We run cleaning and security services in airport stations. We need an indoor patrol robot that vacuums hard floors and short carpet at quiet hours, and carries a panoramic camera through the halls by day, sending live video by radio. It works among travellers with luggage. It must notice obstacles and stairs, stop when it touches something, and hold still on a ramp without power. Anyone must be able to stop it by hand; the picture then stays live.

Cleaners must change the dust bag and filters and clear hair from the cleaning head without tools. With the filters out, no finger may reach the fan (ISO 13857).

We supply the video equipment:
- camera 98 x 98 x 108 mm, up to 1 kg, lens axis 72 mm above its foot, 1/4-20 UNC thread
- video computer 170 x 140 x 66 mm, 1.5 kg
- radio terminal 125 x 150 x 52 mm, 0.75 kg

| Target | Value |
|---|---|
| Yearly volume | 100 |
| Length, width, height | at most 850, 550, 1200 mm |
| Mass | at most 55 kg |
| Lens height | at least 900 mm, clear view all round |
| Turning round | in a passage 1000 mm wide |
| Patrol speed | 0.5 m/s |
| Ramps and sills | 1:12; 5 mm |
| Suction width | at least 300 mm |
| Supply | 25.2 V nominal |
| Running time | 4 h of patrol at 150 W; 1 h of vacuuming |
| Sideways shove at the lens | 80 N, without damage or toppling |
| Push on the stop control | 200 N |
| Contact with an obstacle | the touched part yields until the robot has stopped |

---

**What has to stand where**

Two targets pull against each other: a lens at 900 mm or more, and a body that turns in a 1000 mm passage and doesn't fall over. I start with the turn. With driven wheels at the tail, a body near 770 mm long would sweep a radius of more than 700 mm. With the axle near the middle, no point lies more than 418 mm from its centre, so the robot turns on the spot within 840 mm.

Two wheels and one trailing castor would be the simplest base. I estimate the centre of mass 50 mm behind the axle and 267 mm up. Braking at 2 m/s2 shifts the load forward by 267 x 2/9.81 = 54 mm, so that base would pitch onto its cleaning head. I add a castor in front, 50 mm in diameter, and use two of 75 mm behind.

Three castors already fix the body's plane, so rigid drive wheels would hang in the air wherever the floor dips. At the foot of a 1:12 ramp the front castor, 125 mm ahead of the axle, is 10.4 mm up. The axle then rises 10.4 x 255/380 = 7 mm. Each wheel therefore gets its own arm, 125 mm long, with 12 mm of drop and 5.5 mm of rise.

A camera standing on the 510 mm body would look out at 582 mm. A bare mast would lift it, but the video equipment would still need room in a body full of battery, dust bag and fan. I use that height for a ventilated box of 350 x 256 x 179 mm on rubber mounts, with an open frame above it. The box ends 30 mm above the radio terminal, since a higher lens makes the robot easier to topple. The lens comes to 910 mm, and nothing stands beside it.

**Pull, grip and holding**

At 45 kg the ramp asks 45 x 9.81/12 = 37 N, and accelerating at 0.5 m/s2 another 23 N. I allow 33 N for rolling and head drag: 93 N in all, or 47 N a wheel. On a 125 mm tyre that is 2.9 N m. A 50 W motor at 4000 rpm through a 50:1 planetary gearhead gives 4.4 N m rated and 8 N m peak, at 80 rpm or 0.52 m/s. The gearhead is rated at 10 N m.

Each arm's spring gives 4.3 N/mm x 23 mm = 99 N, and with the unit's own weight a tyre bears about 120 N. Forward pull acts 62.5 mm below the arm's pivot and takes half of itself off that load. At the ramp's foot 90 N remain, so at a friction of 0.8 the tyre grips with 0.8 x 90/1.4 = 51 N. That is just above the 47 N needed.

A spring-applied brake of 0.06 N m on each motor holds 3 N m at the wheel, against 1.15 N m on the ramp.

The gearhead shouldn't carry wheel loads. Its shaft drives a C45 axle in two 6002 bearings, housed in a milled aluminium arm. The arms turn freely on one stainless shaft of 15.875 mm, each on a bronze bush. The tyre's middle lies 30.5 mm outside the bush's middle, so 120 N up and 47 N of pull make 3.9 N m, or about 4.5 MPa on the bush.

**A head that follows the floor and feels a touch**

The cleaning head hangs in front of the drive wheels, partly under the nose, on two steel links. When the front castor stands at a ramp's foot, the head's wheels, 207 mm further on, must rise 207/12 = 17 mm. The hinge allows 24 mm up and 12 mm down. Springs take part of the weight and leave about 9 N on the two wheels. The suction mouth is 356 mm wide, and the bristles cover 322 mm.

A 50 W motor turns the brush through a 3:1 toothed belt. The roller's rated 0.33 N m gives 0.33/0.031 = 11 N at the bristle tips. What carpet asks is still to be measured.

The head cover is the front bumper. It floats on four rubber mounts, sheared by 3 mm so that they draw two pegs into vees. Within 2 mm a push releases a microswitch, and 12 mm of stroke remain. The rear bumper trips at 2.5 mm of its 7. With 20 ms of delay and 2 m/s2 of braking:
- forward at 0.12 m/s: 2.4 + 3.6 = 6 mm
- backward at 0.06 m/s: 1.2 + 0.9 = 2.1 mm
- forward at 0.5 m/s: 10 + 62.5 = 73 mm, far too much

So the controller slows to 0.12 m/s within 1 m of anything the scanner, depth camera or ultrasonic sensors find, and keeps to 0.06 m/s backward and at the head's ends in a tight turn, where the cover gives only 7.5 mm sideways. Even with only 20 ms of delay, limits of 0.15 and 0.1 m/s would do on the level only, and backward with nothing to spare, at 2 + 2.5 = 4.5 mm: down a 1:12 ramp gravity leaves 1.2 of the 2 m/s2, and stopping would take 12.5 mm against 12 forward, and 6.2 against 4.5 backward.

Six sensors look down for stairs. The front pair stands 195 mm ahead of the front castor's contact, and the tail pair 81 mm behind the rear castors'.

**Air, dust and fingers**

Air runs from the mouth through a 38 mm hose, a bag, a foam filter and an H13 filter to a 280 W fan, then down through the chassis. With the fan last, it sees filtered air. At 28,000 rpm its rated 0.075 N m is 220 W at the shaft. Between filters and fan the shelf has slots 4 mm wide, and the blades turn 11.5 mm below it.

The bag lies on a drawer that magnets hold shut at the rear, and the filters lift out below it. One thumb screw frees the roller, which draws out to the right.

**Energy and the stop circuit**

A 25.2 V, 30 Ah pack holds 756 Wh. Using 80% gives 605/150 = 4.0 h of patrol, or 605/480 = 1.26 h of vacuuming. It weighs 7.5 kg and lies over the axle, above the gearmotors.

The red button opens a two-channel safety relay, which drops two contactors in series. They cut wheels, brush and fan; computers and camera stay on. Lost floor, a bumper or a silent controller opens the same relay without software.

**Making a hundred a year**

The large white covers are 3 mm ABS, thermoformed. Injection tools would be large for 100 sets, and forming only asks for sides that lean inward: the flank narrows from 223 mm at the skirt to 169 mm at the top. Nozzle, pods and small housings are printed in PA12, which takes their ducts and bosses without tools. Chassis, arches, links and box are bent steel, laser-cut except for the box's punched, louvred walls; shelf, rack, deck and dust chamber are aluminium sheet. Four aluminium posts of 19 mm square tie chassis to deck. Axles and hubs are turned, and tyres are moulded onto their hubs.

Motors, gearheads, castors, battery, fan, sensors and computers are bought.

**Putting it together and reaching it again**

Chassis, posts, castors and stop circuit come first, then wheel arms, springs and arches. The head follows as one unit, then fan shelf, board rack, dust chamber, hose and harness. Deck, top cover and box close the top; battery, skirt and nose follow, and roller, filters and bag go in last.

The harness runs along the posts, with slack at the arms and the head's hinge. The nose's leads end in one 20-pole plug, on a loom long enough to unplug it with the nose 260 mm off. The battery slides out to the right once the skirt is off, the nose's right side screw is out and a two-screw gate is removed.

**Check against the brief**

- Size: met, 770 x 480 x 946 mm of 850 x 550 x 1200. Lens height: met, 910 mm against 900. Turning: met, within 840 mm of 1000.
- Mass: 45 kg by estimate, to be weighed. Video equipment: it fits, drawn at the brief's sizes, except that the camera's lenses are drawn 16 mm beyond its 98 mm on each side, where nothing is in their way.
- Speed: met, 0.52 m/s against 0.5, in the open; whether 0.12 m/s near people will do must be asked of the buyer. Ramp: torque suffices, and so does travel at the foot. At the crest the drive wheels need 7 mm of rise and have 5.5, and the head's wheels need 17 mm of drop and have 12, so the body rides on the arms' stops and the head leaves the floor for a moment. The arms' stops must allow 7 mm and the links' slots 17. That and the thin grip margin, which stronger wheel springs would widen, are to be tested. Sills of 5 mm: to be tested.
- Holding without power: met by calculation, 3 against 1.15 N m a wheel.
- Suction width: met, 356 mm against 300; pick-up from hard floor and short carpet is to be tested. Finger guard: met, 11.5 mm behind 4 mm slots that ask for 2. Tool-free cleaning: met for bag, filters and roller; hair on the head's two small wheels has to be picked off in place; if fingers can't reach it, their pins must pull out by hand.
- Supply: met, 25.2 V. Running time: 4.0 h and 1.26 h by calculation; the patrol figure has no reserve and is to be tested. The units' ratings make 134 W and the wheels 17 W before losses, so the pack must grow unless patrol draws less.
- Shove of 80 N: toppling is missed. A stiff body would tip at 441 N x 0.17 m/0.91 m = 82 N, but the sprung wheels let it lean about 2 degrees first. With the lens at 1010 mm I would expect about 60 N; at 910 mm that makes 60 x 1.01/0.91 = 67 N. The wheels and rear castors must stand wider for the rest; how much has to be worked out, and whether the body, which widens with them and gets strips on its flanks, stays within 550 mm. Damage is to be tested; each frame leg sees 80 x 217/130/2 = 67 N. The strips beside the camera frame's windows bend, and must be worked out first.
- Push of 200 N on the stop button: to be tested, since the formed nose alone carries it; its top beside the touch panel has to be worked out, and propped if too weak.
- Stopping by hand: by the one red button, 524 mm up; its reach from behind the box is to be tried, and a second fitted there if it fails. Picture live after a stop: met, the box is fed ahead of the contactors.
- Stop on contact: for the two bumpers it holds by calculation at the reduced speeds, on the level and down a 1:12 ramp, and is to be tested. It is missed for a low object that no sensor finds at 0.5 m/s, and for anything that touches the nose, the flanks or the box, which have no switch. If the relays alone drop the brakes, I would expect about 6 mm backward at 0.1 m/s on the level. That is a delay of (6 - 2.5)/0.1 = 35 ms, and with it the reduced speeds take 4.2 + 6 = 10.2 mm of the 12 forward down the ramp, and 2.1 + 1.5 = 3.6 mm of the 4.5 backward. The delay has to be measured: (12 - 6)/0.12 and (4.5 - 1.5)/0.06 both allow 50 ms. Sensors must cover the front from floor to camera, so that nothing is met at 0.5 m/s; what they miss has to be tested. Nose, flanks and box need yielding switch strips on the same relay, deep enough for these distances.
- Stairs: with 35 ms of delay, 80 mm of stopping against 195 mm in front and 3 against 81 behind, to be tested.

One further weakness: the boards' plugs are not drawn, so what keeps them from being swapped is still open; each needs its own key.

The model that follows doesn't have the wider stance, the added sensors, the switch strips or the longer travel for the crest yet. I won't release it until all four are in.

design.py (build123d, millimetres) builds the pieces and their assembly, and ends with product, the parts list, where each made piece names the folder of its shop programs. Its other words: bodies: what moves as one, the first standing still; joins: how the copies of a body hold; joints: a tree, each at 0 in the pose drawn; stops: copies that meet at the end of a range; couples: gears, screws, belts and cables; rolls: how it runs on the floor; springs: their two ends; cables: drawn only; order: each copy with the way it comes from, and how far; show: about six seconds of the product at work; along: threaded on before the wire is fixed; slings: cloth or cord fast to two bodies; bends: pressed aside as the other moves; yearly: how many are made in a year; spec: the ratings, loads, sizes and flows of such a product; drives: what moves each axis; tools: tool points with their payload. Part 1 of 5:

FILE: design.py
"""Indoor patrol robot: a floor vacuum on two driven wheels that carries a video box and a panoramic camera.

The origin is on the floor under the drive axle. The robot drives toward -x, and its left side is -y.
"""

import functools
import math

from build123d import *


LEFT, RIGHT = SIDES = (-1, 1)
NAME = {LEFT: "left", RIGHT: "right"}
UP, DOWN, FORE, AFT = (0, 0, 1), (0, 0, -1), (-1, 0, 0), (1, 0, 0)
CUT, KEEP = Mode.SUBTRACT, Mode.INTERSECT

# Stock sheet, each with its inside bend radius; holes for screws and for what is pressed in
THIN, SHEET, PLATE, DECK_T = 1.21, 1.9, 2.66, 3.04
BEND_R = {THIN: 1.5, SHEET: 2, PLATE: 3}
EDGE_BREAK = 0.3  # chassis, front guard and the box's tub, walls and lid are too large to tumble: their blanks are deburred by brush, every cut edge broken so far; it is left undrawn
CLEAR = {3: 3.4, 3.5: 4, 4: 4.5, 5: 5.5, 6: 6.6, 10: 10.5}
CLINCH = {4: (5.4, 7.9, 2), 5: (6.4, 8.7, 2), 6: (8.7, 11, 4)}  # shank, body, height
PILOT, BOSS_D, INSERT_D, STANDOFF_D, STANDOFF_L = 2.8, 8, {4: 5, 5: 6}, 4.2, 10

# Body: two half cones of one arched flank, joined by straight sides
NOSE_X, TAIL_X = -58, 160
FLANK_R, FLANK_Z, BELLY_R = 2900, -50, 224
WALL, EDGE_R, SEAM = 3, 14, 1
SKIRT_Z, CHIN_Z, WAIST_Z, TOP_Z = 20, 186, 342, 510
COVER_X, SKIRT_X, COVER_CORNER, SKIRT_CORNER = -78, -29, 30, 20
CREASE_Z, CREASE_STEP, CREASE_FADE = 234, 1, 20  # a line round the skirt, below the waist
SKIRT_SCREW_X, SKIRT_SCREW_Z, NOSE_SCREW_X, ARCH_SEAT_Z, ARCH_SEAT_STEP = (-3, 156), 60, -54, 189, 5
LABEL_X, LABEL_Z = (18, 137), (70, 170)
BUMPER_R, BUMPER_Z, BUMPER_ARC, BUMPER_EDGE = 236, (24, 112), 90, 10
BUMPER_GIVE, BUMPER_BOSS_Y, BUMPER_HOLE = 7, 76, 16  # the rear bumper slides on two bosses, each in a cup that is bonded in the skirt
GUIDE_D, GUIDE_L, GUIDE_CUP = 20, 6, (12.6, 9)  # the cup's floor guides the boss, and a spring stands in it
BUMPER_SPRING, BUMPER_WIRE, BUMPER_COILS, BUMPER_PRELOAD = (11, 17), 0.8, 5, 6  # 0.77 N/mm: the two hold the bumper out with 9 N, and give way at 20
RIBBON, RIBBON_Z, RIBBON_ARC = (14, 12), 92, 80  # the hollow switch behind it trips at 2.5 of the stroke
HATCH_Y, HATCH_Z, HATCH_R, HATCH_GAP = 94, (353, 493), 3.5, 1.5
GRIP_Y, GRIP_Z, GRIP_R, GRIP_SCREWS = 32, (412, 434), 8, 40  # finger slot in the hatch
PORT_Y, PORT_Z, PORT_R = 80, (134, 186), 8  # opening for the rear plate
TAB, TAB_X = (30, 40), (20, 130)
SCREW_PAD_D = 14
PAD, PAD_SCREWS, NOSE_PAD_X, COVER_PAD_X = (28, 170), 140, -94, (-49, 255)
SLOT, SLOT_Z, EYE_Z = (64, 14), 270, 432
AIR_SLOT, AIR_SLOT_Y, AIR_SLOT_Z = (54, 8), 82, 228
BROW_R, BROW_Z, BROW_DRAFT = 90, (284, 345), 1  # the swelling over the slot: where it leaves the flank, and where it begins to round over
PANEL, PANEL_X = (66, 108), -142
STOP_AT, STOP_D, STOP_HOLE, STOP_TRAVEL = (-140, -86), 46, 22.3, 3
START_AT, START_D = (-112, 122), 16
SONAR_D, SONAR_HOLE = 18, 18.5

# Chassis and inner frame
UNDER_Z = 100
FLOOR_Z = UNDER_Z + PLATE
CHASSIS_X, CHASSIS_Y, CHASSIS_LOW = (-60, 354), 140, 36
TONGUE_X, TONGUE_Y = -200, 56
POST, POST_X, POST_Y = 19.05, (-40, 185), 124
DECK_Z = TOP_Z - 2 * WALL
POST_L = DECK_Z - DECK_T - FLOOR_Z
SHELF_Z, SHELF_END, SHELF_SCREW_Z = 342, 246, 328
RACK_X, RACK_Z, RACK_SCREW_Z = POST_X[0] - POST / 2, (204, 492), (216, 480)
ARCH_X, ARCH_Z, ROOF_Y = (-22, 140), 156, 190
GUARD_X, GUARD_Z = -119, 196
PAN_X, PAN_Z, PAN_SCREW_X = (-36, 138), 17, (-51, 153)
REAR_X = 346
BATTERY, BATTERY_X, BATTERY_Y = (136, 228, 128), 41, (-88, 140)  # it slides out between the right posts, over the wheel's arch
BATTERY_Z, BATTERY_PLUG = ARCH_Z + PLATE + SHEET, (12, (58, 90), (36, 54))
CLAMP_W, CLAMP_LIP, CLAMP_SCREW_Z, GATE_SCREW_Y = 60, 30, 140, 178
CASTER_FRONT_X, CASTER_REAR_X, CASTER_Y, TRAIL = -150, 230, 120, 25
CASTER_FRONT, CASTER_REAR = (50, 18, 36), (75, 24, 12)  # wheel, tread, depth of the swivel

# Drive wheels; z runs outward from the inner face of the arm
WHEEL_D, HUB_D, TREAD = 125, 96, 36
AXLE_Z = WHEEL_D / 2
PIVOT_D, PIVOT_THREAD = 15.875, 12  # each arm swings by itself on this shaft, on its own spring and between its own stops
BUSH_D, BUSH_FLANGE, ARM_FLOAT = 20, 3.4, 0.4  # the shaft lies in a bush in each of the chassis's sides, whose flange takes the arm's inward thrust
PIVOT_BORE, PIVOT_BUSH, PIVOT_FLANGE = 19.05, (19.1, 15.93, 19.05), (25.4, 3.175)  # flanged bronze bush 5/8 x 3/4 x 7/8 in each arm, pressed in on a mandrel that sizes its bore
PIVOT_WASHER, PIVOT_FLOAT = (22, 6.6, 2), 0.1  # an ISO 7094 washer, screwed to each end of the shaft, takes the outward thrust
ARM_Y, ARM_T, ARM_H, ARM_L, ARM_EYE = CHASSIS_Y + BUSH_FLANGE + ARM_FLOAT, 22, 54, 125, 28
PIVOT_L = 2 * (ARM_Y + ARM_T + PIVOT_FLANGE[1] + PIVOT_FLOAT)
ARM_SWING = (-5.4, 2.5)  # the wheel drops 12 and rises 5.5; the foot of a 1:12 ramp takes 7 of the 12
BOSS_OD, BOSS_L, LIP_D = 42, 39, 28
AXLE_D, BEARING_OD, BEARING_W, BEARING_AT = 15, 32, 9, (19, 28)  # bearing 6002
COLLAR_D, COLLAR_Z, AXLE_END, AXLE_THREAD = 20, 3, 59.5, 11
HUB_Z, WEB_Z, HUB_RECESS = 25, (41, 60), 80
KEY, KEY_Z, KEY_DEPTH, KEYSEAT_W = (5, 14), 50.5, 3, 4.98  # DIN 6885 key in a P9 seat
GEAR_HOLES, GEAR_SHAFT, GEAR_KEY, GEAR_RATIO, GEAR_SEAT = 38, 12, 4, 50, 16  # its key bears 77 MPa at peak torque
GEAR_L, NEMA_23, FLANGE_T = 50, 47.14, 5  # the wheel motor has a NEMA 23 flange
BUFFER_X, BUFFER_Z, BUFFER_D, BUFFER_L, BUFFER_WINDOW = 45, AXLE_Z - 2, 18, 25, 29
STOP_SHAFT_D, STOP_SHAFT_L = 12.7, 2 * (CHASSIS_Y + BUFFER_L)
SEAT_D, SEAT_T, SEAT_STUB, SEAT_BORE, SPRING_ID = 20, 2, 8, 4, 15
WHEEL_WIRE, WHEEL_COILS, WHEEL_PRELOAD = 2.2, 11, 23  # 4.3 N/mm: each tyre bears 120 N, and 90 N at a ramp's foot
HEAD_WIRE, HEAD_COILS, HEAD_PRELOAD = 1.1, 8, 16  # 0.45 N/mm: about 9 N stay on the head's wheels
WHEEL_SPRING_Z = (AXLE_Z + ARM_H / 2 + SEAT_T, 136)
SPRING_SCREW_L, SPRING_CUP = 30, (6.2, 9)  # the screw sets the tyre's load and lies flush with the arch; backed out, with the wheel hanging, it frees the spring
WHEEL_SPRING_Y = ARM_Y + ARM_T / 2

# Head
HEAD_X, HEAD_Y, HEAD_Z, HEAD_BOW, HEAD_DRAFT = (-372, -218), 240, (8, 111), 30, 3
HEAD_CORNER, HEAD_EDGE, NOTCH = 26, 12, (28, 84)
CAP_X, CAP_Z, CAP_Y, CAP_TONGUE = (-203, -133), (92, 126), 100, (-172, 45, 112)
POD_X, POD_Y, PRINT_WALL = (-226, -137), (128, 225), 2.5
SOLE_UNDER = 13
SOLE_Z = SOLE_UNDER + SHEET
HINGE_X, HINGE_Z, HINGE_BUSH, HINGE_STOP = -160, 68, 10, 28
HEAD_SWING = (-4, 8)  # the head's wheels drop 12 and rise 24; a 1:12 ramp takes 17 of the 24
LINK_Y, LINK_TAB_Z, LINK_FOOT_X, HEAD_SPRING_AT = 57.2, 56, (-229, -195), (-95, 40)
HEAD_SPRING_Z = (LINK_TAB_Z + PLATE + SEAT_T, UNDER_Z - SEAT_T)
BRUSH_X, BRUSH_Z = -275, 31  # between the hinge and the head's wheels, it follows the floor
BRUSH_R = BRUSH_Z  # free, the bristles reach 2.5 mm further; they are drawn as the floor bends them
LIP_W, LIP_AT, LIP_H = 5, 33, {"front": 9, "rear": 12.5, "end": 12.5}  # pile strips all round the mouth
TUBE_D, TUBE_WALL, TUBE_L, TUBE_PLAY, PLUG_L, GUARD_D = 31.75, 1.6, 350, 0.5, 12, 34
TUNNEL_R, TUNNEL_Y, MOUTH = 38, 181, (60, 356)  # the mouth is open at its right end, where the roller comes out
BLOCK_Y, BLOCK, BLOCK_SCREWS = 182, (40, 33, 17), 28
STUB_D, STUB_SHOULDER, STUB_END, BRUSH_BEARING, BRUSH_SEAT = 8, 12, 219, (22, 7), 21.99  # bearing 608 on a k5 journal, in an M7 seat
ROLLER_DOOR_T, ROLLER_SCREW_Z, IDLER_PIN_L, SIDE_WAY = 3.5, 74, 10, (84, 88, 30)  # the way through the cover's right side: width, top, corner
MOTOR_X, MOTOR_Z, MOTOR_Y, MOTOR_HOLES, MOTOR_PILOT = -170, 45, -196, 29, 17.5  # face of a 775 motor
MOTOR_CAN, MOTOR_BOSS, MOTOR_TAG = (42, 66), 4.5, 7  # it has a bearing boss at each end, and two tags behind
BAY_W, BAY_Y, BAY_LEAD = 54, -106, (-162, 70)  # the left pod reaches inward under its cap, round the motor's tags and their plugs
PULLEY_Y, PULLEY_D, BELT_W = -201, (33.6, 10.7), 9  # 36 and 12 teeth, HTD 3M
ROLLER_X, ROLLER_Y, ROLLER_D, ROLLER_W = -332, 70, 36, 12  # ahead of the sole, they lift the head onto ramps and over sills of 8
HOSE_Y, HOSE_Z, DUCT_D, HOSE_D, DUCT_X = 84, 45, 38.1, 44, (BRUSH_X + TUNNEL_R, -127)
FLOAT_AT, FLOAT_Z, FLOAT_D, FLOAT_H = [(x, s * y) for x, y in ((-326, 125), (-228, 111)) for s in SIDES], 53, 12, 30
FLOAT_LEAN, CARRIER_X, CARRIER_Y = 3, (-334, HEAD_X[1] - 2), 178  # sheared by 3, the mounts draw the cover forward with 8 N
CARRIER_Z = HEAD_Z[1] - WALL - PRINT_WALL
PEG_X, PEG_Y, PEG_D, PEG_Z, VEE_PLAY = -262, 140, 12, 76, 1  # two pegs under the cover seat in vees on the nozzle
LEDGE_X, LEDGE_Z, NUT_WAY = (-292, PEG_X + PEG_D / 2), (78, 86), (5.8, 3)  # the ledge that has a vee and carries a switch
RIB_Y, RIB_X, RIB_Z, RIB_WAY = (37.5, 106.5, 167.5), (-305, -256), CARRIER_Z - 1.5, (-296, 93, 12)  # a foot on the cover lands on these ribs
SWITCH, SWITCH_SCREWS, SWITCH_TIP, SWITCH_TAG = (15.9, 27.8, 10.3), (10.3, 22.2), (9.6, 12), 10  # V3 microswitch
SWITCH_SET = 5  # on slots of this length each switch is set to a seated peg, 0.5 past its click; it then lets go within 2
BUMP_STROKE = 14  # pushed from the front or a side, a peg leaves its vee and its switch; the cover gives 14 to the rear and 7.5 sideways
LIDAR_X, LIDAR = -215, (50, 70)

# Suction system
FAN_X, FAN_D, FAN_L, FAN_TAIL = 180, 88, 62, 56
MUFFLER_D, MUFFLER_L, MUFFLER_BOLTS, MUFFLER_LEDGE = 116, 112, 60.5, 71
BIN, BIN_L, BIN_Z, BIN_FLANGE = (138, 116), 300, 423, (182, (-88, 68))
INLET_Y, INLET_Z = 30, (-28, 34)  # the tube that takes the hose outside the chamber and the bag's collar inside
MAGNET, MAGNET_Y, DOOR_H, GASKET_T, GASKET_W = (12, 4), 81, 132, 3, 4
DOOR_Z = BIN_L - SHEET + MAGNET[1]  # the door lands on its magnets, with the gasket squeezed by 30%
BAG_TRAY_Y, BAG_TRAY_Z, BAG_NECK, BAG_COLLAR = -35, 14, 43, 58
HOOK_Y, HOOK_W, HOOK_L = 45, 16, 5.5  # the shelf's tongues hold the chamber down on its seal
EYE_D, SEAL_D, SEAL_T, SEAL_SQUEEZE, CUSHION_T, COLLAR_T = 50, 74, 8, 2.5, 4, 8
GRILLE_SLOT, GRILLE_PITCH, GRILLE_COUNT = 4, 6, 7  # no finger passes to the impeller when the filters are out (ISO 13857)
FILTER_D, FILTER_T, FILTER_Z, FOAM_T = 110, 20, 356, 6  # both filters lie in a cup under the bag, and lift out through the hatch

# Boards on the rack in the nose: size, and the middle as (y, z)
BOARD_T, BOARD_MARGIN = 1.6, 5
POWER_BOARD, DRIVE_BOARD, CONTROL_BOARD = (160, 90), (78, 72), (130, 80)
BOARDS = [(POWER_BOARD, (-45, 263)), (DRIVE_BOARD, (-86, 348)), (DRIVE_BOARD, (-4, 348)), (CONTROL_BOARD, (-60, 437))]
POWER_PLUGS = {"supply": (-32, -34), "contactor": (-9, -34), "brush": (28, -34), "fan": (62, -34), "box": (-54, -34), "left": (54, 35), "right": (34, 35), "chopper": (14, 33), "control": (-22, 37), "logic": (-54, 35)}
DRIVE_PLUGS = {"supply": (20, -27), "motor": (-11, -27), "feedback": (-33, 2), "command": (0, 30), "brake": (-26, -29)}
CONTROL_PLUGS = {"supply": (-14, -33), "left": (40, -33), "right": (-40, -33), "computer": (-58, -14), "head": (12, -33), "rear": (58, -14), "left sonar": (58, 12), "right sonar": (-58, 12), "nose": (-40, 33), "stop": (24, 33), "fan": (42, 33)}
RESISTOR, RESISTOR_FOOT, RESISTOR_HOLES, RESISTOR_TAG = (66, 27, 26), (47.5, 3.5), (35, 37), 11  # the rack is its heat sink
NOSE_SOCKET, NOSE_PLUG, NOSE_SOCKET_HOLES = (18, 48, 20), (16, 36, 22), [(0, -20), (0, 20)]

# Box, frame and camera
BOX_X, BOX_Y, BOX_Z, LID_Z = (-70, 280), 128, (514, 693), 663
BOX_MID, BOX_LAP = sum(BOX_X) / 2, 16
LOUVRE, LOUVRE_PITCH, LOUVRE_COUNT, LOUVRE_Z = (80, 12, 4), (100, 24), (3, 4), 592
CLASP, CLASP_PITCH, CLASP_SCREWS = (15, 36), 194, 21
MOUNT_HOLES, MOUNT_D = (240, 220), 20
GLAND_AT, BOX_FAN_Z, BOX_FAN_HOLES = (40, -94), 600, 71.5
TRAY_X, TRAY_Y, TRAY_Z = (5, 205), 80, 610
FRAME_X, FRAME, FRAME_Z, FRAME_LIP, FRAME_WINDOW, FRAME_BROW = 179, (112, 110), (740, 838), 18, (80, 68), 14
LEG_D, LEG_HOLES, LEG_THREAD = 9.525, (84, 130), 10
DOUBLER, DOUBLER_Z = (110, 236), BOX_Z[1] - THIN - DECK_T
CAMERA, LENS_Z, LENS_D = (98, 108), 72, 44
ANTENNA, ANTENNA_AT, PATCH, PATCH_AT, ENTRY_AT = (130, 165, 16), (44, 22), (46, 116, 7), (-52, 48), (-22, -90)
LEAD_AT, CAMERA_PLUG = (FRAME_X + 26, -26), (16, 16)


# ---------------------------------------------------------------- Features that many pieces share


class Block(BasePartObject):
    """A box between two limits on each axis, its upright edges rounded by r."""

    def __init__(self, xs, ys, zs, r=0, mode=Mode.ADD):
        (x0, x1), (y0, y1), (z0, z1) = map(sorted, (xs, ys, zs))
        box = Solid.make_box(x1 - x0, y1 - y0, z1 - z0, Plane((x0, y0, z0)))
        super().__init__(box.fillet(r, box.edges().filter_by(Axis.Z)) if r else box, mode=mode)


class Round(BasePartObject):
    """A cylinder, or a cone that ends at end_d, between two heights."""

    def __init__(self, d, z0, z1, end_d=None, mode=Mode.ADD):
        base = Plane((0, 0, z0))
        super().__init__(Solid.make_cone(d / 2, end_d / 2, z1 - z0, base) if end_d else Solid.make_cylinder(d / 2, z1 - z0, base), mode=mode)


def both(half):
    return (-half, half)


def about(middle, size):
    return (middle - size / 2, middle + size / 2)


def at(x, y, z, axis=UP):
    """A place whose z points along axis."""
    return Location(Plane(origin=(x, y, z), z_dir=axis))


def out(side):
    return (0, side, 0)


def grid(x, y, dx, dy):
    return [(x + i * dx / 2, y + j * dy / 2) for i in SIDES for j in SIDES]


def outline(plane, corners):
    """A polygon on a plane; a third number on a corner rounds it."""
    with BuildSketch() as sketch:
        with BuildLine():
            Polyline(*[c[:2] for c in corners], close=True)
        make_face()
        for x, y, r in (c for c in corners if len(c) == 3):
            fillet(sketch.vertices().sort_by_distance((x, y, 0))[0], r)
    return plane * sketch.sketch


def mirrored(half):
    """The corners of an outline that is symmetric about its first axis."""
    return half + [(c[0], -c[1], *c[2:]) for c in reversed(half)]


def bent(plane, line, t):
    """The section of a sheet that is bent along its middle line."""
    ways = [(Vector(b) - Vector(a)).normalized() for a, b in zip(line, line[1:])]
    faces = {LEFT: [], RIGHT: []}
    for point, before, after in zip(line, ways[:1] + ways, ways + ways[-1:]):
        mitre = Vector(UP).cross(before + after) / (1 + before.dot(after))
        turn = before.cross(after).Z
        for side, corners in faces.items():
            p = Vector(point) + mitre * (side * t / 2)
            corners.append((p.X, p.Y, BEND_R[t] + t * (side * turn < 0)) if abs(turn) > 1e-6 else (p.X, p.Y))
    return outline(plane, faces[LEFT] + faces[RIGHT][::-1])


def across_x(xs, line, t):
    """A sheet whose (y, z) section runs from one x to the other."""
    return Solid.extrude(bent(Plane.YZ.offset(xs[0]), line, t).face(), (xs[1] - xs[0], 0, 0))


def across_y(ys, line, t):
    """A sheet whose (x, z) section runs from one y to the other."""
    return Solid.extrude(bent(Plane.XZ.offset(-ys[0]), line, t).face(), (0, ys[1] - ys[0], 0))


def turned(profile):
    """The half section of a turned piece, from (diameter, z) corners."""
    return outline(Plane.XZ, [(d / 2, z) for d, z in profile])


def bore(places, d, depth=12, start=0):
    """Holes that run down from each place."""
    with Locations(*places):
        Round(d, -depth, -start + 0.5 * (start == 0), mode=CUT)


def flank(z, inset=0):
    """The body's radius at a height, inset from its skin."""
    return BELLY_R - FLANK_R + math.sqrt((FLANK_R - inset) ** 2 - (z - FLANK_Z) ** 2)


def on_skin(x, bearing, z):
    """A place square to the skin; bearing is the angle from +x about the upright at x."""
    lean = math.degrees(math.asin((z - FLANK_Z) / FLANK_R))
    return Pos(x, 0, 0) * Rot(0, 0, bearing) * Pos(flank(z), 0, z) * Rot(0, 90 - lean, 0)


def sunk(place, depth):
    return place * Pos(0, 0, -depth)


def behind(place, depth):
    """The far face of a stack, looking the other way."""
    return sunk(place, depth) * Rot(180, 0, 0)


# ---------------------------------------------------------------- Where the units and their screws sit

ARM_AT = {s: Location(Plane(origin=(0, s * ARM_Y, AXLE_Z), x_dir=AFT, z_dir=out(s))) for s in SIDES}
STUB_AT = Location(Plane(origin=(BRUSH_X, -TUBE_L / 2, BRUSH_Z), x_dir=AFT, z_dir=out(LEFT)))
IDLER_AT = at(BRUSH_X, TUBE_L / 2 + TUBE_PLAY, BRUSH_Z, out(RIGHT))
BLOCK_AT = Location(Plane(origin=(BRUSH_X, -BLOCK_Y, BRUSH_Z), x_dir=AFT, z_dir=out(LEFT)))
MOTOR_AT = Location(Plane(origin=(MOTOR_X, MOTOR_Y, MOTOR_Z), x_dir=AFT, z_dir=out(LEFT)))
PULLEY_AT = [Location(Plane(origin=(x, PULLEY_Y, z), x_dir=AFT, z_dir=out(LEFT))) for x, z in ((BRUSH_X, BRUSH_Z), (MOTOR_X, MOTOR_Z))]
BIN_AT = Location(Plane(origin=(RACK_X, 0, BIN_Z), x_dir=out(RIGHT), z_dir=AFT))
BOARD_AT = [Location(Plane(origin=(RACK_X - STANDOFF_L, y, z), x_dir=out(LEFT), z_dir=FORE)) for _, (y, z) in BOARDS]
BOX_FAN_AT = Location(Plane(origin=(BOX_X[1] - THIN, 0, BOX_FAN_Z), x_dir=out(LEFT), z_dir=FORE))
RESISTOR_AT = Location(Plane(origin=(RACK_X - SHEET, 92, 372), x_dir=out(LEFT), z_dir=FORE))
NOSE_SOCKET_AT = Location(Plane(origin=(RACK_X - SHEET, 92, 455), x_dir=out(LEFT), z_dir=FORE))
FAN_AT = Pos(FAN_X, 0, SHELF_Z - SHEET)
POSTS = [(x, s * POST_Y) for x in POST_X for s in SIDES]
CASTERS = [(CASTER_FRONT_X, 0)] + [(CASTER_REAR_X, s * CASTER_Y) for s in SIDES]
GEAR_BOLTS, MOTOR_BOLTS = grid(0, 0, GEAR_HOLES, GEAR_HOLES), grid(0, 0, NEMA_23, NEMA_23)
MOUNTS = grid(BOX_MID, 0, *MOUNT_HOLES)
LEGS = grid(FRAME_X, 0, *LEG_HOLES)
POD_MID = sum(POD_Y) / 2
POD_BOSSES = [(POD_X[0] + 5, 0)] + [(POD_X[1] - 5, s * (POD_Y[1] - POD_MID - 5)) for s in SIDES]
CAP_BOSSES = [(sum(CAP_X) / 2, s * 35) for s in SIDES]
MUFFLER_BOSSES = [(MUFFLER_BOLTS * math.cos(a), MUFFLER_BOLTS * math.sin(a)) for a in map(math.radians, (60, 180, 300))]
NOZZLE_BOSSES = [(BRUSH_X + s * (TUNNEL_R + 2.5), y) for s, ys in zip(SIDES, ((-165, -45, 45, 165), (-165, -HOSE_Y, 0, 165))) for y in ys]
FRONT_DROPS = [(-320, s * 208) for s in SIDES]  # outside the tyres' track
TAIL_DROP_R, TAIL_DROP_BEARING = 203, 30  # at the tail's rim, 81 behind the trailing castors
REAR_DROPS = [Pos(236, s * 186, FLOOR_Z) * Rot(0, 0, 90) for s in SIDES] + [Pos(TAIL_X, 0, FLOOR_Z) * Rot(0, 0, s * TAIL_DROP_BEARING) * Pos(TAIL_DROP_R, 0) for s in SIDES]
DROP, DROP_SCREWS, DROP_WINDOW, LIDAR_HOLES = (12, 24, 12), 16, 7, 40
SWITCH_PLACES = {s: Location(Plane((PEG_X - PEG_D / 2 - SWITCH_TIP[0], s * (PEG_Y - SWITCH_TIP[1]), LEDGE_Z[1] + SWITCH[2] / 2), FORE, (0, 0, -s))) for s in SIDES}
DEPTH_X, DEPTH_SCREWS = -229, 45
CONTACTORS, CONTACTOR, CONTACTOR_HOLES = [(262, -45), (262, 15)], (44, 56, 52), [(0, -20), (0, 20)]
RELAY_AT, RELAY, RELAY_HOLES = (272, -92), (90, 24, 80), [(-35, 0), (35, 0)]
LOGIC_AT, LOGIC, LOGIC_HOLES = (186, -163), (74, 50, 32), [(-28, 0), (28, 0)]
COMPUTER_AT, COMPUTER, COMPUTER_HOLES = (40, -20), (117, 112, 42), grid(0, 0, 95, 95)
SOCKETS, SOCKET_Z, PLUG_LENGTH = [18 * n - 45 for n in range(6)], -24, 35  # a row on the computer's right side
GROMMET_D, RACK_WAY_D, RACK_WAY = 20, 40, (62, 316)
GROMMETS = [*(at(GUARD_X - SHEET, y, 150, FORE) for y in both(22)), at(*GLAND_AT, SHELF_Z)]
RACK_GROMMET = at(RACK_X - SHEET, *RACK_WAY, FORE)
FAN_LEAD, FAN_LEAD_D = at(0, -MUFFLER_D / 2, -MUFFLER_LEDGE - 13, out(LEFT)), 12
PORTS = {"switch": (-62, 20), "fuse": (-27, 16), "skirt": (3, 16), "socket": (33, 16), "release": (63, 16)}  # y and hole on the rear plate
SONARS = [on_skin(NOSE_X, 180, EYE_Z), at(TAIL_X + BUMPER_R, 0, sum(BUMPER_Z) / 2, AFT)] + [at(-88, s * (CHASSIS_Y + SHEET), 145, out(s)) for s in SIDES]
BUMPER_MID = sum(BUMPER_Z) / 2


def arch_seat(x, side, step):
    """A cover screw on the wheel arch's flange, so far up or down it."""
    return on_skin(x, 90 * side, ARCH_SEAT_Z) * Pos(-step, 0, 0)


def on_tail(y, z, inset=0):
    """How far aft the tail's skin stands."""
    return TAIL_X + math.sqrt(flank(z, inset) ** 2 - y**2)


def board_holes(size):
    return grid(0, 0, *(v - 2 * BOARD_MARGIN for v in size))


GUIDE_AT = [at(on_tail(BUMPER_BOSS_Y + GUIDE_D / 2, BUMPER_MID + 1, WALL), y, BUMPER_MID, AFT) for y in both(BUMPER_BOSS_Y)]

# Each set of screws: the places of its heads, z pointing away from the work
SEATS = {
    "post foot": [at(x, y, UNDER_Z, DOWN) for x, y in POSTS],
    "deck": [at(x, y, DECK_Z) for x, y in POSTS],
    "shelf": [at(x, s * (POST_Y + POST / 2), SHELF_SCREW_Z, out(s)) for x in POST_X for s in SIDES],
    "rack": [at(RACK_X - SHEET, s * POST_Y, z, FORE) for z in RACK_SCREW_Z for s in SIDES],
    "arch": [at(x, s * 122, FLOOR_Z + PLATE) for s in SIDES for x in (-10, 60, 128)],
    "guard": [at(-47, s * (CHASSIS_Y + SHEET), z, out(s)) for s in SIDES for z in (50, 80)],
    "tongue": [at(GUARD_X - 14, s * 32, UNDER_Z, DOWN) for s in SIDES],
    "pan": [at(x, s * 70, UNDER_Z - SHEET, DOWN) for x in PAN_SCREW_X for s in SIDES],
    "battery": [at(x, BATTERY_Y[0] - 13.5, FLOOR_Z + SHEET) for x in (32, 96)],
    "clamp": [at(x, BATTERY_Y[0] - SHEET, CLAMP_SCREW_Z, out(LEFT)) for x in about(BATTERY_X, 36)],
    "gate": [at(x, GATE_SCREW_Y, BATTERY_Z + PLATE) for x in about(BATTERY_X, 100)],
    "rear plate": [at(REAR_X - 16, s * 35, UNDER_Z, DOWN) for s in SIDES],
    "contactor": [at(x + dx, y + dy, UNDER_Z, DOWN) for x, y in CONTACTORS for dx, dy in CONTACTOR_HOLES],
    "relay": [at(RELAY_AT[0] + x, RELAY_AT[1] + y, UNDER_Z, DOWN) for x, y in RELAY_HOLES],
    "logic": [at(LOGIC_AT[0] + x, LOGIC_AT[1] + y, UNDER_Z, DOWN) for x, y in LOGIC_HOLES],
    "rear drop": [place * at(0, y, -PLATE, DOWN) for place in REAR_DROPS for y in about(0, DROP_SCREWS)],
    "lidar front": [at(LIDAR_X - LIDAR_HOLES / 2, s * LIDAR_HOLES / 2, GUARD_Z + SHEET) for s in SIDES],
    "lidar rear": [at(LIDAR_X + LIDAR_HOLES / 2, s * LIDAR_HOLES / 2, GUARD_Z + 2 * SHEET) for s in SIDES],
    "depth": [at(DEPTH_X + SHEET, s * DEPTH_SCREWS / 2, SLOT_Z, AFT) for s in SIDES],
    "spring": [at(0, s * WHEEL_SPRING_Y, WHEEL_SPRING_Z[1] + SEAT_T - SPRING_CUP[1] + SPRING_SCREW_L) for s in SIDES],
    "pivot": [at(ARM_L, s * (PIVOT_L / 2 + PIVOT_WASHER[2]), AXLE_Z, out(s)) for s in SIDES],
    "hinge": [at(x, s * (TONGUE_Y + 6), HINGE_Z, out(s)) for s in SIDES for x in (HINGE_X, HINGE_X - HINGE_STOP)],
    **{f"{name} gearhead": [ARM_AT[s] * Pos(x, y, GEAR_SEAT) for x, y in GEAR_BOLTS] for s, name in NAME.items()},
    **{f"{name} motor": [ARM_AT[s] * at(x, y, -GEAR_L - FLANGE_T, DOWN) for x, y in MOTOR_BOLTS] for s, name in NAME.items()},
    **{f"{name} hub": [ARM_AT[s] * Pos(0, 0, WEB_Z[1] + 1.6)] for s, name in NAME.items()},
    "link": [at(x, s * 46, SOLE_UNDER, DOWN) for s in SIDES for x in about(sum(LINK_FOOT_X) / 2, 18)],
    "block": [at(x, -BLOCK_Y - BLOCK[2] / 2, SOLE_UNDER, DOWN) for x in about(BRUSH_X, BLOCK_SCREWS)],
    "idler": [at(BRUSH_X, TUNNEL_Y - IDLER_PIN_L, BRUSH_Z, out(LEFT))],
    "roller door": [at(BRUSH_X, TUNNEL_Y + ROLLER_DOOR_T, ROLLER_SCREW_Z, out(RIGHT))],
    "motor bracket": [at(MOTOR_X + s * 12, MOTOR_Y + 18, SOLE_UNDER, DOWN) for s in SIDES],
    "brush motor": [MOTOR_AT * Pos(0, s * MOTOR_HOLES / 2, SHEET) for s in SIDES],
    "roller pulley": [PULLEY_AT[0] * at(0, 9, 3, out(RIGHT))],
    "motor pulley": [PULLEY_AT[1] * at(0, 7, 3, out(RIGHT))],
    "nozzle": [at(x, y, SOLE_UNDER, DOWN) for x, y in NOZZLE_BOSSES],
    "pod": [at(x, s * POD_MID + y, SOLE_UNDER, DOWN) for s in SIDES for x, y in POD_BOSSES],
    **{f"{name} cap": [at(x, s * POD_MID + y, CAP_Z[0] - PRINT_WALL, DOWN) for x, y in CAP_BOSSES] for s, name in NAME.items()},
    "float": [at(x - FLOAT_LEAN, y, FLOAT_Z - 3, DOWN) for x, y in FLOAT_AT],
    "switch": [SWITCH_PLACES[s] * at(k * SWITCH_SCREWS[0] / 2, k * SWITCH_SCREWS[1] / 2, -s * SWITCH[2] / 2, (0, 0, -s)) for s in SIDES for k in SIDES],
    "front drop": [at(x, y + s * DROP_SCREWS / 2, SOLE_UNDER, DOWN) for x, y in FRONT_DROPS for s in SIDES],
    "muffler": [at(FAN_X + x, y, SHELF_Z) for x, y in MUFFLER_BOSSES],
    "computer": [at(COMPUTER_AT[0] + x, COMPUTER_AT[1] + y, SHELF_Z) for x, y in COMPUTER_HOLES],
    "bin": [BIN_AT * at(x, y, -SHEET, DOWN) for x, y in ((-48, 40), (-20, -40), (52, -40))],
    "door": [BIN_AT * at(x, 0, DOOR_Z - SHEET, DOWN) for x in about(0, GRIP_SCREWS)],
    "board": [place * Pos(x, y, BOARD_T) for place, (size, _) in zip(BOARD_AT, BOARDS) for x, y in board_holes(size)],
    "resistor": [RESISTOR_AT * Pos(x, y, RESISTOR_FOOT[1]) for x, y in grid(0, 0, *RESISTOR_HOLES)],
    "nose socket": [NOSE_SOCKET_AT * at(x, y, -SHEET, DOWN) for x, y in NOSE_SOCKET_HOLES],
    "skirt top": [arch_seat(x, s, -ARCH_SEAT_STEP) for s in SIDES for x in SKIRT_SCREW_X],
    "skirt low": [on_skin(SKIRT_SCREW_X[1], 90 * s, SKIRT_SCREW_Z) for s in SIDES],
    "nose": [arch_seat(NOSE_SCREW_X, s, ARCH_SEAT_STEP) for s in SIDES],
    "bumper": [behind(place, GUIDE_L + WALL) for place in GUIDE_AT],
    "cover": [at(x, y, TOP_Z) for x in COVER_PAD_X for y in about(0, PAD_SCREWS)],
    "nose top": [at(NOSE_PAD_X, y, TOP_Z) for y in about(0, PAD_SCREWS)],  # ahead of the box, so that the nose comes off alone
    "tray": [at(x, y, BOX_Z[0], DOWN) for x, y in grid(BOX_MID, 0, TRAY_X[1] - TRAY_X[0] + 24, 100)],
    "video": [at(x, y, BOX_Z[0], DOWN) for x, y in grid(BOX_MID, 0, 100, 100)],
    "terminal": [at(x, y, TRAY_Z - SHEET, DOWN) for x, y in grid(75, 0, 75, 75)],
    "converter": [at(172, s * 40, TRAY_Z - SHEET, DOWN) for s in SIDES],
    "box fan": [BOX_FAN_AT * at(x, y, -THIN, DOWN) for x, y in grid(0, 0, BOX_FAN_HOLES, BOX_FAN_HOLES)],
    "clasp low": [at(x, s * (BOX_Y + THIN), LID_Z - CLASP_SCREWS / 2, out(s)) for s in SIDES for x in about(BOX_MID, CLASP_PITCH)],
    "clasp top": [at(x, s * (BOX_Y + THIN), LID_Z + CLASP_SCREWS / 2, out(s)) for s in SIDES for x in about(BOX_MID, CLASP_PITCH)],
    "front clasp low": [at(BOX_X[0] - THIN, 0, LID_Z - CLASP_SCREWS / 2, FORE)],
    "front clasp top": [at(BOX_X[0] - THIN, 0, LID_Z + CLASP_SCREWS / 2, FORE)],
    "leg foot": [at(x, y, DOUBLER_Z, DOWN) for x, y in LEGS],
    "leg top": [at(x, y, FRAME_Z[0] + SHEET) for x, y in LEGS],
    "camera": [at(FRAME_X, 0, FRAME_Z[1] - SHEET, DOWN)],
    "mount": [at(x, y, DECK_Z) for x, y in MOUNTS],
}
COVER_SEATS = SEATS["skirt top"] + SEATS["skirt low"] + SEATS["nose"]
BUMPER_HOLES = [at(on_tail(y, BUMPER_MID) + WALL, y, BUMPER_MID, AFT) for y in both(BUMPER_BOSS_Y)]


# ---------------------------------------------------------------- Covers


@functools.cache
def hull(inset, creased=False):
    """The solid body, inset from its skin."""
    top = TOP_Z - inset
    crease = CREASE_Z - inset / 4
    spans = [(0, crease), (crease + CREASE_FADE, top)] if creased else [(0, top)]
    with BuildSketch(Plane.XZ) as half:
        with BuildLine():
            arcs = [ThreePointArc(*[(flank(z, inset), z) for z in (low, (low + high) / 2, high)]) for low, high in spans]
            if creased:
                Polyline(arcs[0] @ 1, (flank(crease, inset) - CREASE_STEP, crease + 2 * CREASE_STEP), arcs[1] @ 0)
            Polyline(arcs[-1] @ 1, (0, top), (0, 0), arcs[0] @ 0)
        make_face()
        fillet(half.vertices().group_by(Axis.Y)[-1].sort_by(Axis.X)[-1], EDGE_R - inset)
    with BuildPart() as body:
        for x, bearing in ((NOSE_X, 90), (TAIL_X, -90)):
            revolve(Pos(x, 0) * Rot(0, 0, bearing) * half.sketch, Axis((x, 0, 0), UP), 180)
            extrude(Pos(NOSE_X, 0) * Rot(0, 0, bearing) * half.sketch, TAIL_X - NOSE_X, dir=AFT)
    return body.part


@functools.cache
def skin(outer=0, inner=WALL, creased=False):
    return hull(outer, creased) - hull(inner, creased)


def side_view(corners):
    """An (x, z) outline, drawn through the whole width."""
    return Solid.extrude(outline(Plane.XZ.offset(HEAD_Y), corners).face(), (0, 2 * HEAD_Y, 0))


def rear_view(half_width, zs, r):
    """A window through the tail."""
    corners = [(y, z, r) if r else (y, z) for y, z in zip((-half_width, half_width, half_width, -half_width), (zs[0], zs[0], zs[1], zs[1]))]
    return Solid.extrude(outline(Plane.YZ.offset(TAIL_X), corners).face(), (2 * BELLY_R, 0, 0))


def brow(inset):
    """The swelling on the nose, as a solid that is inset from its skin: a steep cone, rounded over at the top."""
    (low, high), lean = BROW_Z, math.tan(math.radians(BROW_DRAFT))
    foot, shoulder = ((BROW_R - inset - (z - low) * lean, z) for z in (low - 20, high))
    with BuildSketch(Plane.XZ) as half:
        with BuildLine():
            side = Line(foot, shoulder)
            crown = TangentArc(shoulder, (BROW_R / 4 - inset, high + BROW_R - inset), tangent=side % 1)
            Polyline(crown @ 1, (0, (crown @ 1).Y), (0, foot[1]), foot)
        make_face()
    return Pos(NOSE_X - flank(low) + BROW_R, 0) * Solid.revolve(half.sketch.face(), 360, Axis.Z)


def nose_slot(size, y, z):
    with BuildSketch(Plane.YZ.offset(NOSE_X)) as slot:
        with Locations((y, z)):
            SlotOverall(*size)
    return Solid.extrude(slot.sketch.face(), (-BELLY_R, 0, 0))


def front_slot(play=0):
    return nose_slot([v - 2 * play for v in SLOT], 0, SLOT_Z)


def air_slots():
    return [nose_slot(AIR_SLOT, y, AIR_SLOT_Z) for y in both(AIR_SLOT_Y)]


def panel_window():
    with BuildPart() as window:
        Block(about(PANEL_X, PANEL[0]), about(0, PANEL[1]), (DECK_Z, TOP_Z + 1), r=5)
    return window.part


SONAR_WAY, RIBBON_WAY = on_skin(TAIL_X, 0, sum(BUMPER_Z) / 2), on_skin(TAIL_X, 0, RIBBON_Z)
FRONT, BACK, ABOVE = NOSE_X - BELLY_R, TAIL_X + BELLY_R, TOP_Z + 10
NOSE_TRIM = [(FRONT, CHIN_Z), (SKIRT_X - SEAM, CHIN_Z), (SKIRT_X - SEAM, WAIST_Z - SEAM), (COVER_X - SEAM, WAIST_Z - SEAM, COVER_CORNER + SEAM), (COVER_X - SEAM, ABOVE), (FRONT, ABOVE)]
COVER_TRIM = [(COVER_X, WAIST_Z, COVER_CORNER), (BACK, WAIST_Z), (BACK, ABOVE), (COVER_X, ABOVE)]
SKIRT_TRIM = [(SKIRT_X, SKIRT_Z, SKIRT_CORNER), (BACK, SKIRT_Z), (BACK, WAIST_Z - SEAM), (SKIRT_X, WAIST_Z - SEAM)]
COVER_HOLES = [(x, y, MOUNT_D + 4) for x, y in MOUNTS] + [(*GLAND_AT, 32)]
NOSE_HOLES = [(*STOP_AT, STOP_HOLE), (*START_AT, START_D + 0.2)]


def make_nose():
    with BuildPart() as nose:
        add([hull(0), brow(0)])
        add([hull(WALL), brow(WALL)], mode=CUT)
        add(side_view(NOSE_TRIM), mode=KEEP)
        add([front_slot(), *air_slots()], mode=CUT)
        add(panel_window(), mode=CUT)
        for x, y, d in NOSE_HOLES:
            bore([at(x, y, TOP_Z)], d)
        bore(SONARS[:1], SONAR_HOLE)
        bore(SEATS["nose"] + SEATS["nose top"], CLEAR[4])
    return nose.part


def make_top_cover():
    with BuildPart() as cover:
        add(skin())
        add(side_view(COVER_TRIM), mode=KEEP)
        add(rear_view(HATCH_Y, HATCH_Z, HATCH_R), mode=CUT)
        for x, y, d in COVER_HOLES:
            bore([at(x, y, TOP_Z)], d)
        bore(SEATS["cover"], CLEAR[4])
    return cover.part


def make_skirt():
    with BuildPart() as skirt:
        add(skin(creased=True))
        add(side_view(SKIRT_TRIM), mode=KEEP)
        add(rear_view(PORT_Y, PORT_Z, PORT_R), mode=CUT)
        bore(SEATS["skirt top"] + SEATS["skirt low"], CLEAR[4])
        bore(BUMPER_HOLES, BUMPER_HOLE)
        bore([SONAR_WAY], SONAR_D + 6)
        bore([RIBBON_WAY], CLEAR[4])
    return skirt.part


def make_hatch():
    """The front of the drawer that holds the dust bag"""
    with BuildPart() as hatch:
        add(skin())
        add(rear_view(HATCH_Y - HATCH_GAP, (HATCH_Z[0] + HATCH_GAP, HATCH_Z[1] - HATCH_GAP), 0), mode=KEEP)
        add(rear_view(GRIP_Y, GRIP_Z, GRIP_R), mode=CUT)
    return hatch.part

def make_hatch_lug():
    """A cup for the fingers, bonded behind the hatch's slot; its floor is screwed to the chamber's door"""
    floor, heights = RACK_X + DOOR_Z + SHEET, (GRIP_Z[0], GRIP_Z[1] + 12)
    inserts = [sunk(place, 2 * SHEET) for place in SEATS["door"]]

    def cup(grow):
        return rear_view(GRIP_Y + grow, (heights[0] - grow, heights[1] + grow), GRIP_R + grow)

    with BuildPart() as rim:
        add(skin(WALL, WALL + PRINT_WALL))
        add(cup(8), mode=KEEP)
    with BuildPart() as lug:
        add(cup(PRINT_WALL))
        add(hull(WALL + 1), mode=KEEP)
        Block((floor, BACK), both(BELLY_R), (0, TOP_Z), mode=KEEP)
        add(rim.part)
        add(Pos(floor + PRINT_WALL - TAIL_X, 0) * cup(0), mode=CUT)
        with Locations(*inserts):
            Round(2 * INSERT_D[4], -10, 0)
        bore(inserts, INSERT_D[4], depth=8)
    return lug.part


def tail_band(radii, zs, arc):
    """A piece of a ring about the tail's axis, so many degrees long."""
    corners = [(radii[0], zs[0]), (radii[1], zs[0]), (radii[1], zs[1]), (radii[0], zs[1])]
    return Pos(TAIL_X, 0) * Solid.revolve((Rot(0, 0, -arc / 2) * outline(Plane.XZ, corners)).face(), arc, Axis.Z)


def make_rear_bumper():
    """Its bosses slide in the skirt, and its wall presses the ribbon switch."""

    def sector(inset):
        solid = tail_band((BELLY_R - 25, BUMPER_R - inset), (BUMPER_Z[0] + inset, BUMPER_Z[1] - inset), BUMPER_ARC - 2 * math.degrees(inset / BUMPER_R))
        crown = max(solid.faces().filter_by(GeomType.CYLINDER), key=lambda f: f.area)
        return solid.fillet(BUMPER_EDGE - inset, crown.edges())

    with BuildPart() as bumper:
        add(sector(0))
        add(sector(PRINT_WALL), mode=CUT)
        add(hull(-BUMPER_GIVE), mode=CUT)
        with Locations(*GUIDE_AT):
            Round(BOSS_D, -GUIDE_L, BUMPER_SPRING[1])
            Round(BUMPER_SPRING[0] + 1, BUMPER_SPRING[1], 2 * BUMPER_SPRING[1])
        add(sector(0), mode=KEEP)
        bore(SEATS["bumper"], PILOT, depth=WALL + 12)
        bore(SONARS[1:2], SONAR_HOLE)
    return bumper.part


def make_bumper_guide():
    """Goes into the skirt from inside, up to its shoulder; the pad on the boss's end stops on its back"""
    with BuildPart() as guide:
        Round(GUIDE_D, -GUIDE_L, 0)
        Round(BUMPER_HOLE - 0.2, 0, GUIDE_CUP[1])
        chamfer(guide.edges().group_by(Axis.Z)[-1], 0.5)
        Round(GUIDE_CUP[0], 0, GUIDE_CUP[1], mode=CUT)
        Round(BOSS_D + 0.6, -GUIDE_L, 0, mode=CUT)
        Round(BOSS_D + 0.6, -0.3, 0, end_d=BOSS_D + 1.2, mode=CUT)
    return guide.part


def make_bumper_spring():
    return make_ring(BUMPER_SPRING[0], BUMPER_SPRING[0] - 2 * BUMPER_WIRE, BUMPER_SPRING[1])


def make_ribbon_switch():
    with BuildPart() as ribbon:
        add(skin(-RIBBON[1], 0))
        add(tail_band((BELLY_R - 25, BUMPER_R), about(RIBBON_Z, RIBBON[0]), RIBBON_ARC), mode=KEEP)
    return ribbon.part


def make_cover_pad():
    """Bonded under a cover, and clamped on the deck plate"""
    with BuildPart() as pad:
        Block(about(0, PAD[0]), about(0, PAD[1]), (0, WALL), r=5)
        bore([Pos(0, y, WALL) for y in about(0, PAD_SCREWS)], CLEAR[4])
    return pad.part


def make_ring(d, hole, t):
    """A flat ring: washer, pad or gasket."""
    with BuildPart() as ring:
        Round(d, 0, t)
        Round(hole, 0, t, mode=CUT)
    return ring.part


def make_screw_pad():
    return make_ring(SCREW_PAD_D, CLEAR[4], WALL)


def make_cover_tab():
    """Bonded in the top cover, it guides the skirt, which slides on from behind"""
    with BuildPart() as tab:
        Block(about(0, TAB[1] * 0.75), about(0, TAB[0]), (0, WALL), r=4)
    return tab.part


def make_label():
    with BuildPart() as label:
        add(skin(-0.3, 0))
        Block(LABEL_X, (-BELLY_R, 0), LABEL_Z, mode=KEEP)
    return label.part


def make_window():
    with BuildPart() as window:
        add(skin())
        add(front_slot(0.1), mode=KEEP)
    return window.part


# ---------------------------------------------------------------- Chassis and inner frame


def flange_line(seat, inset, zs):
    """Where a flange that lies square to a screw on the right side passes these heights, as (y, z)."""
    middle, axis = sunk(seat, inset).position, seat.z_axis.direction
    return [(middle.Y - (z - middle.Z) * axis.Z / axis.Y, z) for z in zs]


def handed(line, side):
    return [(side * y, z) for y, z in line]


HARNESS_X, HARNESS_WAY = -74, (50, 16)
SHAFT_HOLES, SHAFT_BORE = [at(BUFFER_X, s * CHASSIS_Y, BUFFER_Z, out(s)) for s in SIDES], STOP_SHAFT_D + 0.02
PIVOT_HOLES = [at(ARM_L, s * CHASSIS_Y, AXLE_Z, out(s)) for s in SIDES]
VENTS = [(FAN_X + dx, 0) for dx in range(-15, 46, 15)]


def make_chassis():
    mid, fold = UNDER_Z + PLATE / 2, BEND_R[PLATE] + PLATE
    waist, neck, wide = CHASSIS_Y - fold, TONGUE_Y - fold, 196
    rigger = about(SKIRT_SCREW_X[1], 24)
    plan = [(TONGUE_X, neck), (CHASSIS_X[0], neck), (CHASSIS_X[0], waist), (rigger[0], waist), (rigger[0], wide), (247, wide, 8), (296, 162, 20), (332, 125, 20), (CHASSIS_X[1], 88, 10)]
    with BuildPart() as chassis:
        extrude(outline(Plane.XY.offset(UNDER_Z), mirrored(plan)), PLATE, dir=UP)
        for s in SIDES:
            # side flanges, parted for the gearhead; the tongue's flanges; outriggers for the skirt
            for xs in ((CHASSIS_X[0] + 2, -30), (30, ARM_L + 16)):
                add(across_x(xs, handed([(waist - 5, mid), (CHASSIS_Y - PLATE / 2, mid), (CHASSIS_Y - PLATE / 2, CHASSIS_LOW)], s), PLATE))
            add(across_x((TONGUE_X, CHASSIS_X[0] - 4), handed([(neck - 5, mid), (TONGUE_Y - PLATE / 2, mid), (TONGUE_Y - PLATE / 2, 54)], s), PLATE))
            add(across_x(rigger, handed([(wide - 5, mid), *flange_line(SEATS["skirt low"][1], 2 * WALL + PLATE / 2, (mid, 46))], s), PLATE))
        extrude(outline(Plane.XZ, [(-145, 50), (-125, 80), (CHASSIS_X[0] - 1, 80), (CHASSIS_X[0] - 1, 50)]), TONGUE_Y + 1, both=True, mode=CUT)
        bore(SEATS["post foot"] + SEATS["tongue"], CLEAR[5])
        bore(SEATS["contactor"] + SEATS["relay"] + SEATS["logic"] + SEATS["rear plate"], CLEAR[4])
        bore(SEATS["rear drop"], CLEAR[3])
        bore(REAR_DROPS, DROP_WINDOW)
        bore(SEATS["hinge"], 6.2)
        bore(PIVOT_HOLES, BUSH_D, depth=PLATE + 1)
        bore(SEATS["arch"] + SEATS["battery"] + SEATS["guard"], CLINCH[5][0])
        bore(SEATS["pan"] + SEATS["skirt low"], CLINCH[4][0])
        bore(SHAFT_HOLES, SHAFT_BORE)
        bore([at(x, y, FLOOR_Z) for x, y in CASTERS], CLEAR[10])
        bore([at(HEAD_SPRING_AT[0], s * HEAD_SPRING_AT[1], FLOOR_Z) for s in SIDES], SEAT_STUB)
        with BuildSketch(Plane.XY.offset(UNDER_Z)):
            with Locations(*VENTS):
                SlotOverall(90, 8, rotation=90)
            with Locations((HARNESS_X, 0)):
                SlotOverall(*HARNESS_WAY, rotation=90)
        extrude(amount=PLATE, mode=CUT)
    return chassis.part


def make_post():
    with BuildPart() as post:
        Block(about(0, POST), about(0, POST), (0, POST_L))
        bore([at(0, 0, 0, DOWN), at(0, 0, POST_L)], 5, depth=14)
        bore([at(0, POST / 2, SHELF_SCREW_Z - FLOOR_Z, out(RIGHT))], CLEAR[5], depth=POST)
        bore([at(-POST / 2, 0, z - FLOOR_Z, FORE) for z in RACK_SCREW_Z], 5, depth=POST)
    return post.part


def cover_rail(line):
    """A plate on the right side that runs along a (y, z) line, and on to a flange with the nuts for skirt and nose."""
    ends = (NOSE_SCREW_X - 10, SKIRT_SCREW_X[1] + 12)
    with BuildPart() as rail:
        add(across_x(ends, [*line, *flange_line(SEATS["nose"][1], 2 * WALL + PLATE / 2, (line[-1][1], ARCH_SEAT_Z + 16))], PLATE))
        Block((ends[0], ARCH_X[0]), (0, BELLY_R), (0, CHIN_Z), mode=CUT)
        Block((ARCH_X[1], ends[1]), (0, BELLY_R), (0, CHIN_Z - 11), mode=CUT)
        bore(SEATS["skirt top"][2:] + SEATS["nose"][1:], CLINCH[4][0])
    return rail.part


def make_arch(side):
    """Bridges a wheel, and its spring's screw goes through it. The left one carries the covers, the right one the battery's tray and gate."""
    foot, roof = FLOOR_Z + PLATE / 2, ARCH_Z + PLATE / 2
    wall = [(112, foot), (CHASSIS_Y - 3, foot), (CHASSIS_Y - 3, roof)]
    with BuildPart() as arch:
        add(cover_rail(wall) if side == LEFT else across_x(ARCH_X, [*wall, (ROOF_Y, roof)], PLATE))
        bore(SEATS["arch"][3:], CLEAR[5])
        bore([at(0, WHEEL_SPRING_Y, ARCH_Z + PLATE)], CLINCH[6][0])
        if side == LEFT:
            mirror(about=Plane.XZ, mode=Mode.REPLACE)
        else:
            bore(SEATS["gate"], CLINCH[5][0])
    return arch.part


def make_front_guard():
    """Closes the recess under the nose, props the chassis's tongue and carries the scanner."""
    wall, wing, top = GUARD_X - SHEET / 2, CHASSIS_Y + SHEET / 2, GUARD_Z - BEND_R[SHEET]
    with BuildPart() as guard:
        extrude(bent(Plane.XY.offset(CHASSIS_LOW + 2), [(-36, -wing), (wall, -wing), (wall, wing), (-36, wing)], SHEET), top - CHASSIS_LOW - 2, dir=UP)
        Block((wall - 5, wall + 2), both(CHASSIS_Y - 12), (0, FLOOR_Z + 6), mode=CUT)
        add(across_y(both(42), [(wall, FLOOR_Z + 10), (wall, FLOOR_Z + SHEET / 2), (GUARD_X - 22, FLOOR_Z + SHEET / 2)], SHEET))
        bore([Pos(*CASTERS[0], FLOOR_Z + SHEET)], 22)
        add(across_y(both(36), [(wall, top - 5), (wall, GUARD_Z + SHEET / 2), (LIDAR_X - 30, GUARD_Z + SHEET / 2)], SHEET))
        bore(SEATS["guard"], CLEAR[5])
        bore(SEATS["lidar front"] + SEATS["lidar rear"], CLEAR[3])
        bore(SONARS[2:], SONAR_HOLE)
        bore(GROMMETS[:2], GROMMET_D)
        bore(SEATS["tongue"], CLINCH[5][0])
    return guard.part


def make_depth_bracket():
    with BuildPart() as bracket:
        add(across_y(both(30), [(LIDAR_X + 30, GUARD_Z + 1.5 * SHEET), (DEPTH_X + SHEET / 2, GUARD_Z + 1.5 * SHEET), (DEPTH_X + SHEET / 2, SLOT_Z + 12)], SHEET))
        bore(SEATS["lidar rear"] + SEATS["depth"], CLEAR[3])
        bore([at(DEPTH_X + SHEET, 0, SLOT_Z, AFT)], 12)
    return bracket.part


def make_belly_pan():
    """Keeps dust and kerbs off the gearmotors."""
    (x0, x1), lip, low = PAN_X, UNDER_Z - SHEET / 2, PAN_Z + SHEET / 2
    ends = (PAN_SCREW_X[0] - 8, PAN_SCREW_X[1] + 8)
    with BuildPart() as pan:
        add(across_y(both(CHASSIS_Y - 8), [(ends[0], lip), (x0, lip), (x0, low), (x1, low), (x1, lip), (ends[1], lip)], SHEET))
        for s in SIDES:
            Block(ends, (s * 82, s * CHASSIS_Y), (UNDER_Z - 8, UNDER_Z), mode=CUT)
        bore(SEATS["pan"], CLEAR[4])
        with BuildSketch(Plane.YZ.offset(x0)):  # way for the motors' leads
            with Locations((0, BUFFER_Z - 3)):
                SlotOverall(104, 36)
        extrude(amount=SHEET, both=True, mode=CUT)
    return pan.part


def make_battery_tray():
    """Stands on the chassis at the left, and lies on the right arch; the pack slides between its lips."""
    (x0, x1), fold = about(BATTERY_X, BATTERY[0] + 1 + SHEET), BEND_R[SHEET] + SHEET / 2
    leg, foot, deck = BATTERY_Y[0] + SHEET / 2, FLOOR_Z + SHEET / 2, BATTERY_Z - SHEET / 2
    with BuildPart() as tray:
        add(across_x((x0 + fold + 1, x1 - fold - 1), [(BATTERY_Y[0] - 22, foot), (leg, foot), (leg, deck), (ROOF_Y, deck)], SHEET))
        add(across_y((BATTERY_Y[0] + 8, BATTERY_Y[1]), [(x0, deck + 15), (x0, deck), (x1, deck), (x1, deck + 15)], SHEET))
        bore(SEATS["battery"] + SEATS["gate"], CLEAR[5])
        bore(SEATS["clamp"], CLINCH[5][0])
        bore([at(0, WHEEL_SPRING_Y, BATTERY_Z)], 10)
    return tray.part


def make_battery_clamp():
    """The pack's left end slides in under it."""
    leg, top = BATTERY_Y[0] - SHEET / 2, BATTERY_Z + BATTERY[2] + SHEET / 2
    with BuildPart() as clamp:
        add(across_x(about(BATTERY_X, CLAMP_W), [(leg, CLAMP_SCREW_Z - 20), (leg, top), (leg + CLAMP_LIP, top)], SHEET))
        bore(SEATS["clamp"], CLEAR[5])
    return clamp.part


def make_battery_gate():
    """Clamps the pack's right end, and carries the covers on that side; two screws free it, and the pack's way is open."""
    leg, foot, top = BATTERY_Y[1] + PLATE / 2, BATTERY_Z + PLATE / 2, BATTERY_Z + BATTERY[2] + PLATE / 2
    with BuildPart() as gate:
        add(cover_rail([(leg + 6, foot)]))
        add(across_x(about(BATTERY_X, CLAMP_W), [(leg - CLAMP_LIP, top), (leg, top), (leg, foot), (leg + 12, foot)], PLATE))
        bore(SEATS["gate"], CLEAR[5])
        bore([at(0, WHEEL_SPRING_Y, BATTERY_Z + PLATE)], CLEAR[6])  # the key reaches the spring's screw
    return gate.part


def make_rear_plate():
    with BuildPart() as plate:
        add(across_y(both(PORT_Y + 4), [(REAR_X - 26, FLOOR_Z + SHEET / 2), (REAR_X - SHEET / 2, FLOOR_Z + SHEET / 2), (REAR_X - SHEET / 2, PORT_Z[1] + 8)], SHEET))
        bore(SEATS["rear plate"], CLINCH[4][0])
        for y, d in PORTS.values():
            bore([at(REAR_X, y, sum(PORT_Z) / 2, AFT)], d + 0.3)
    return plate.part
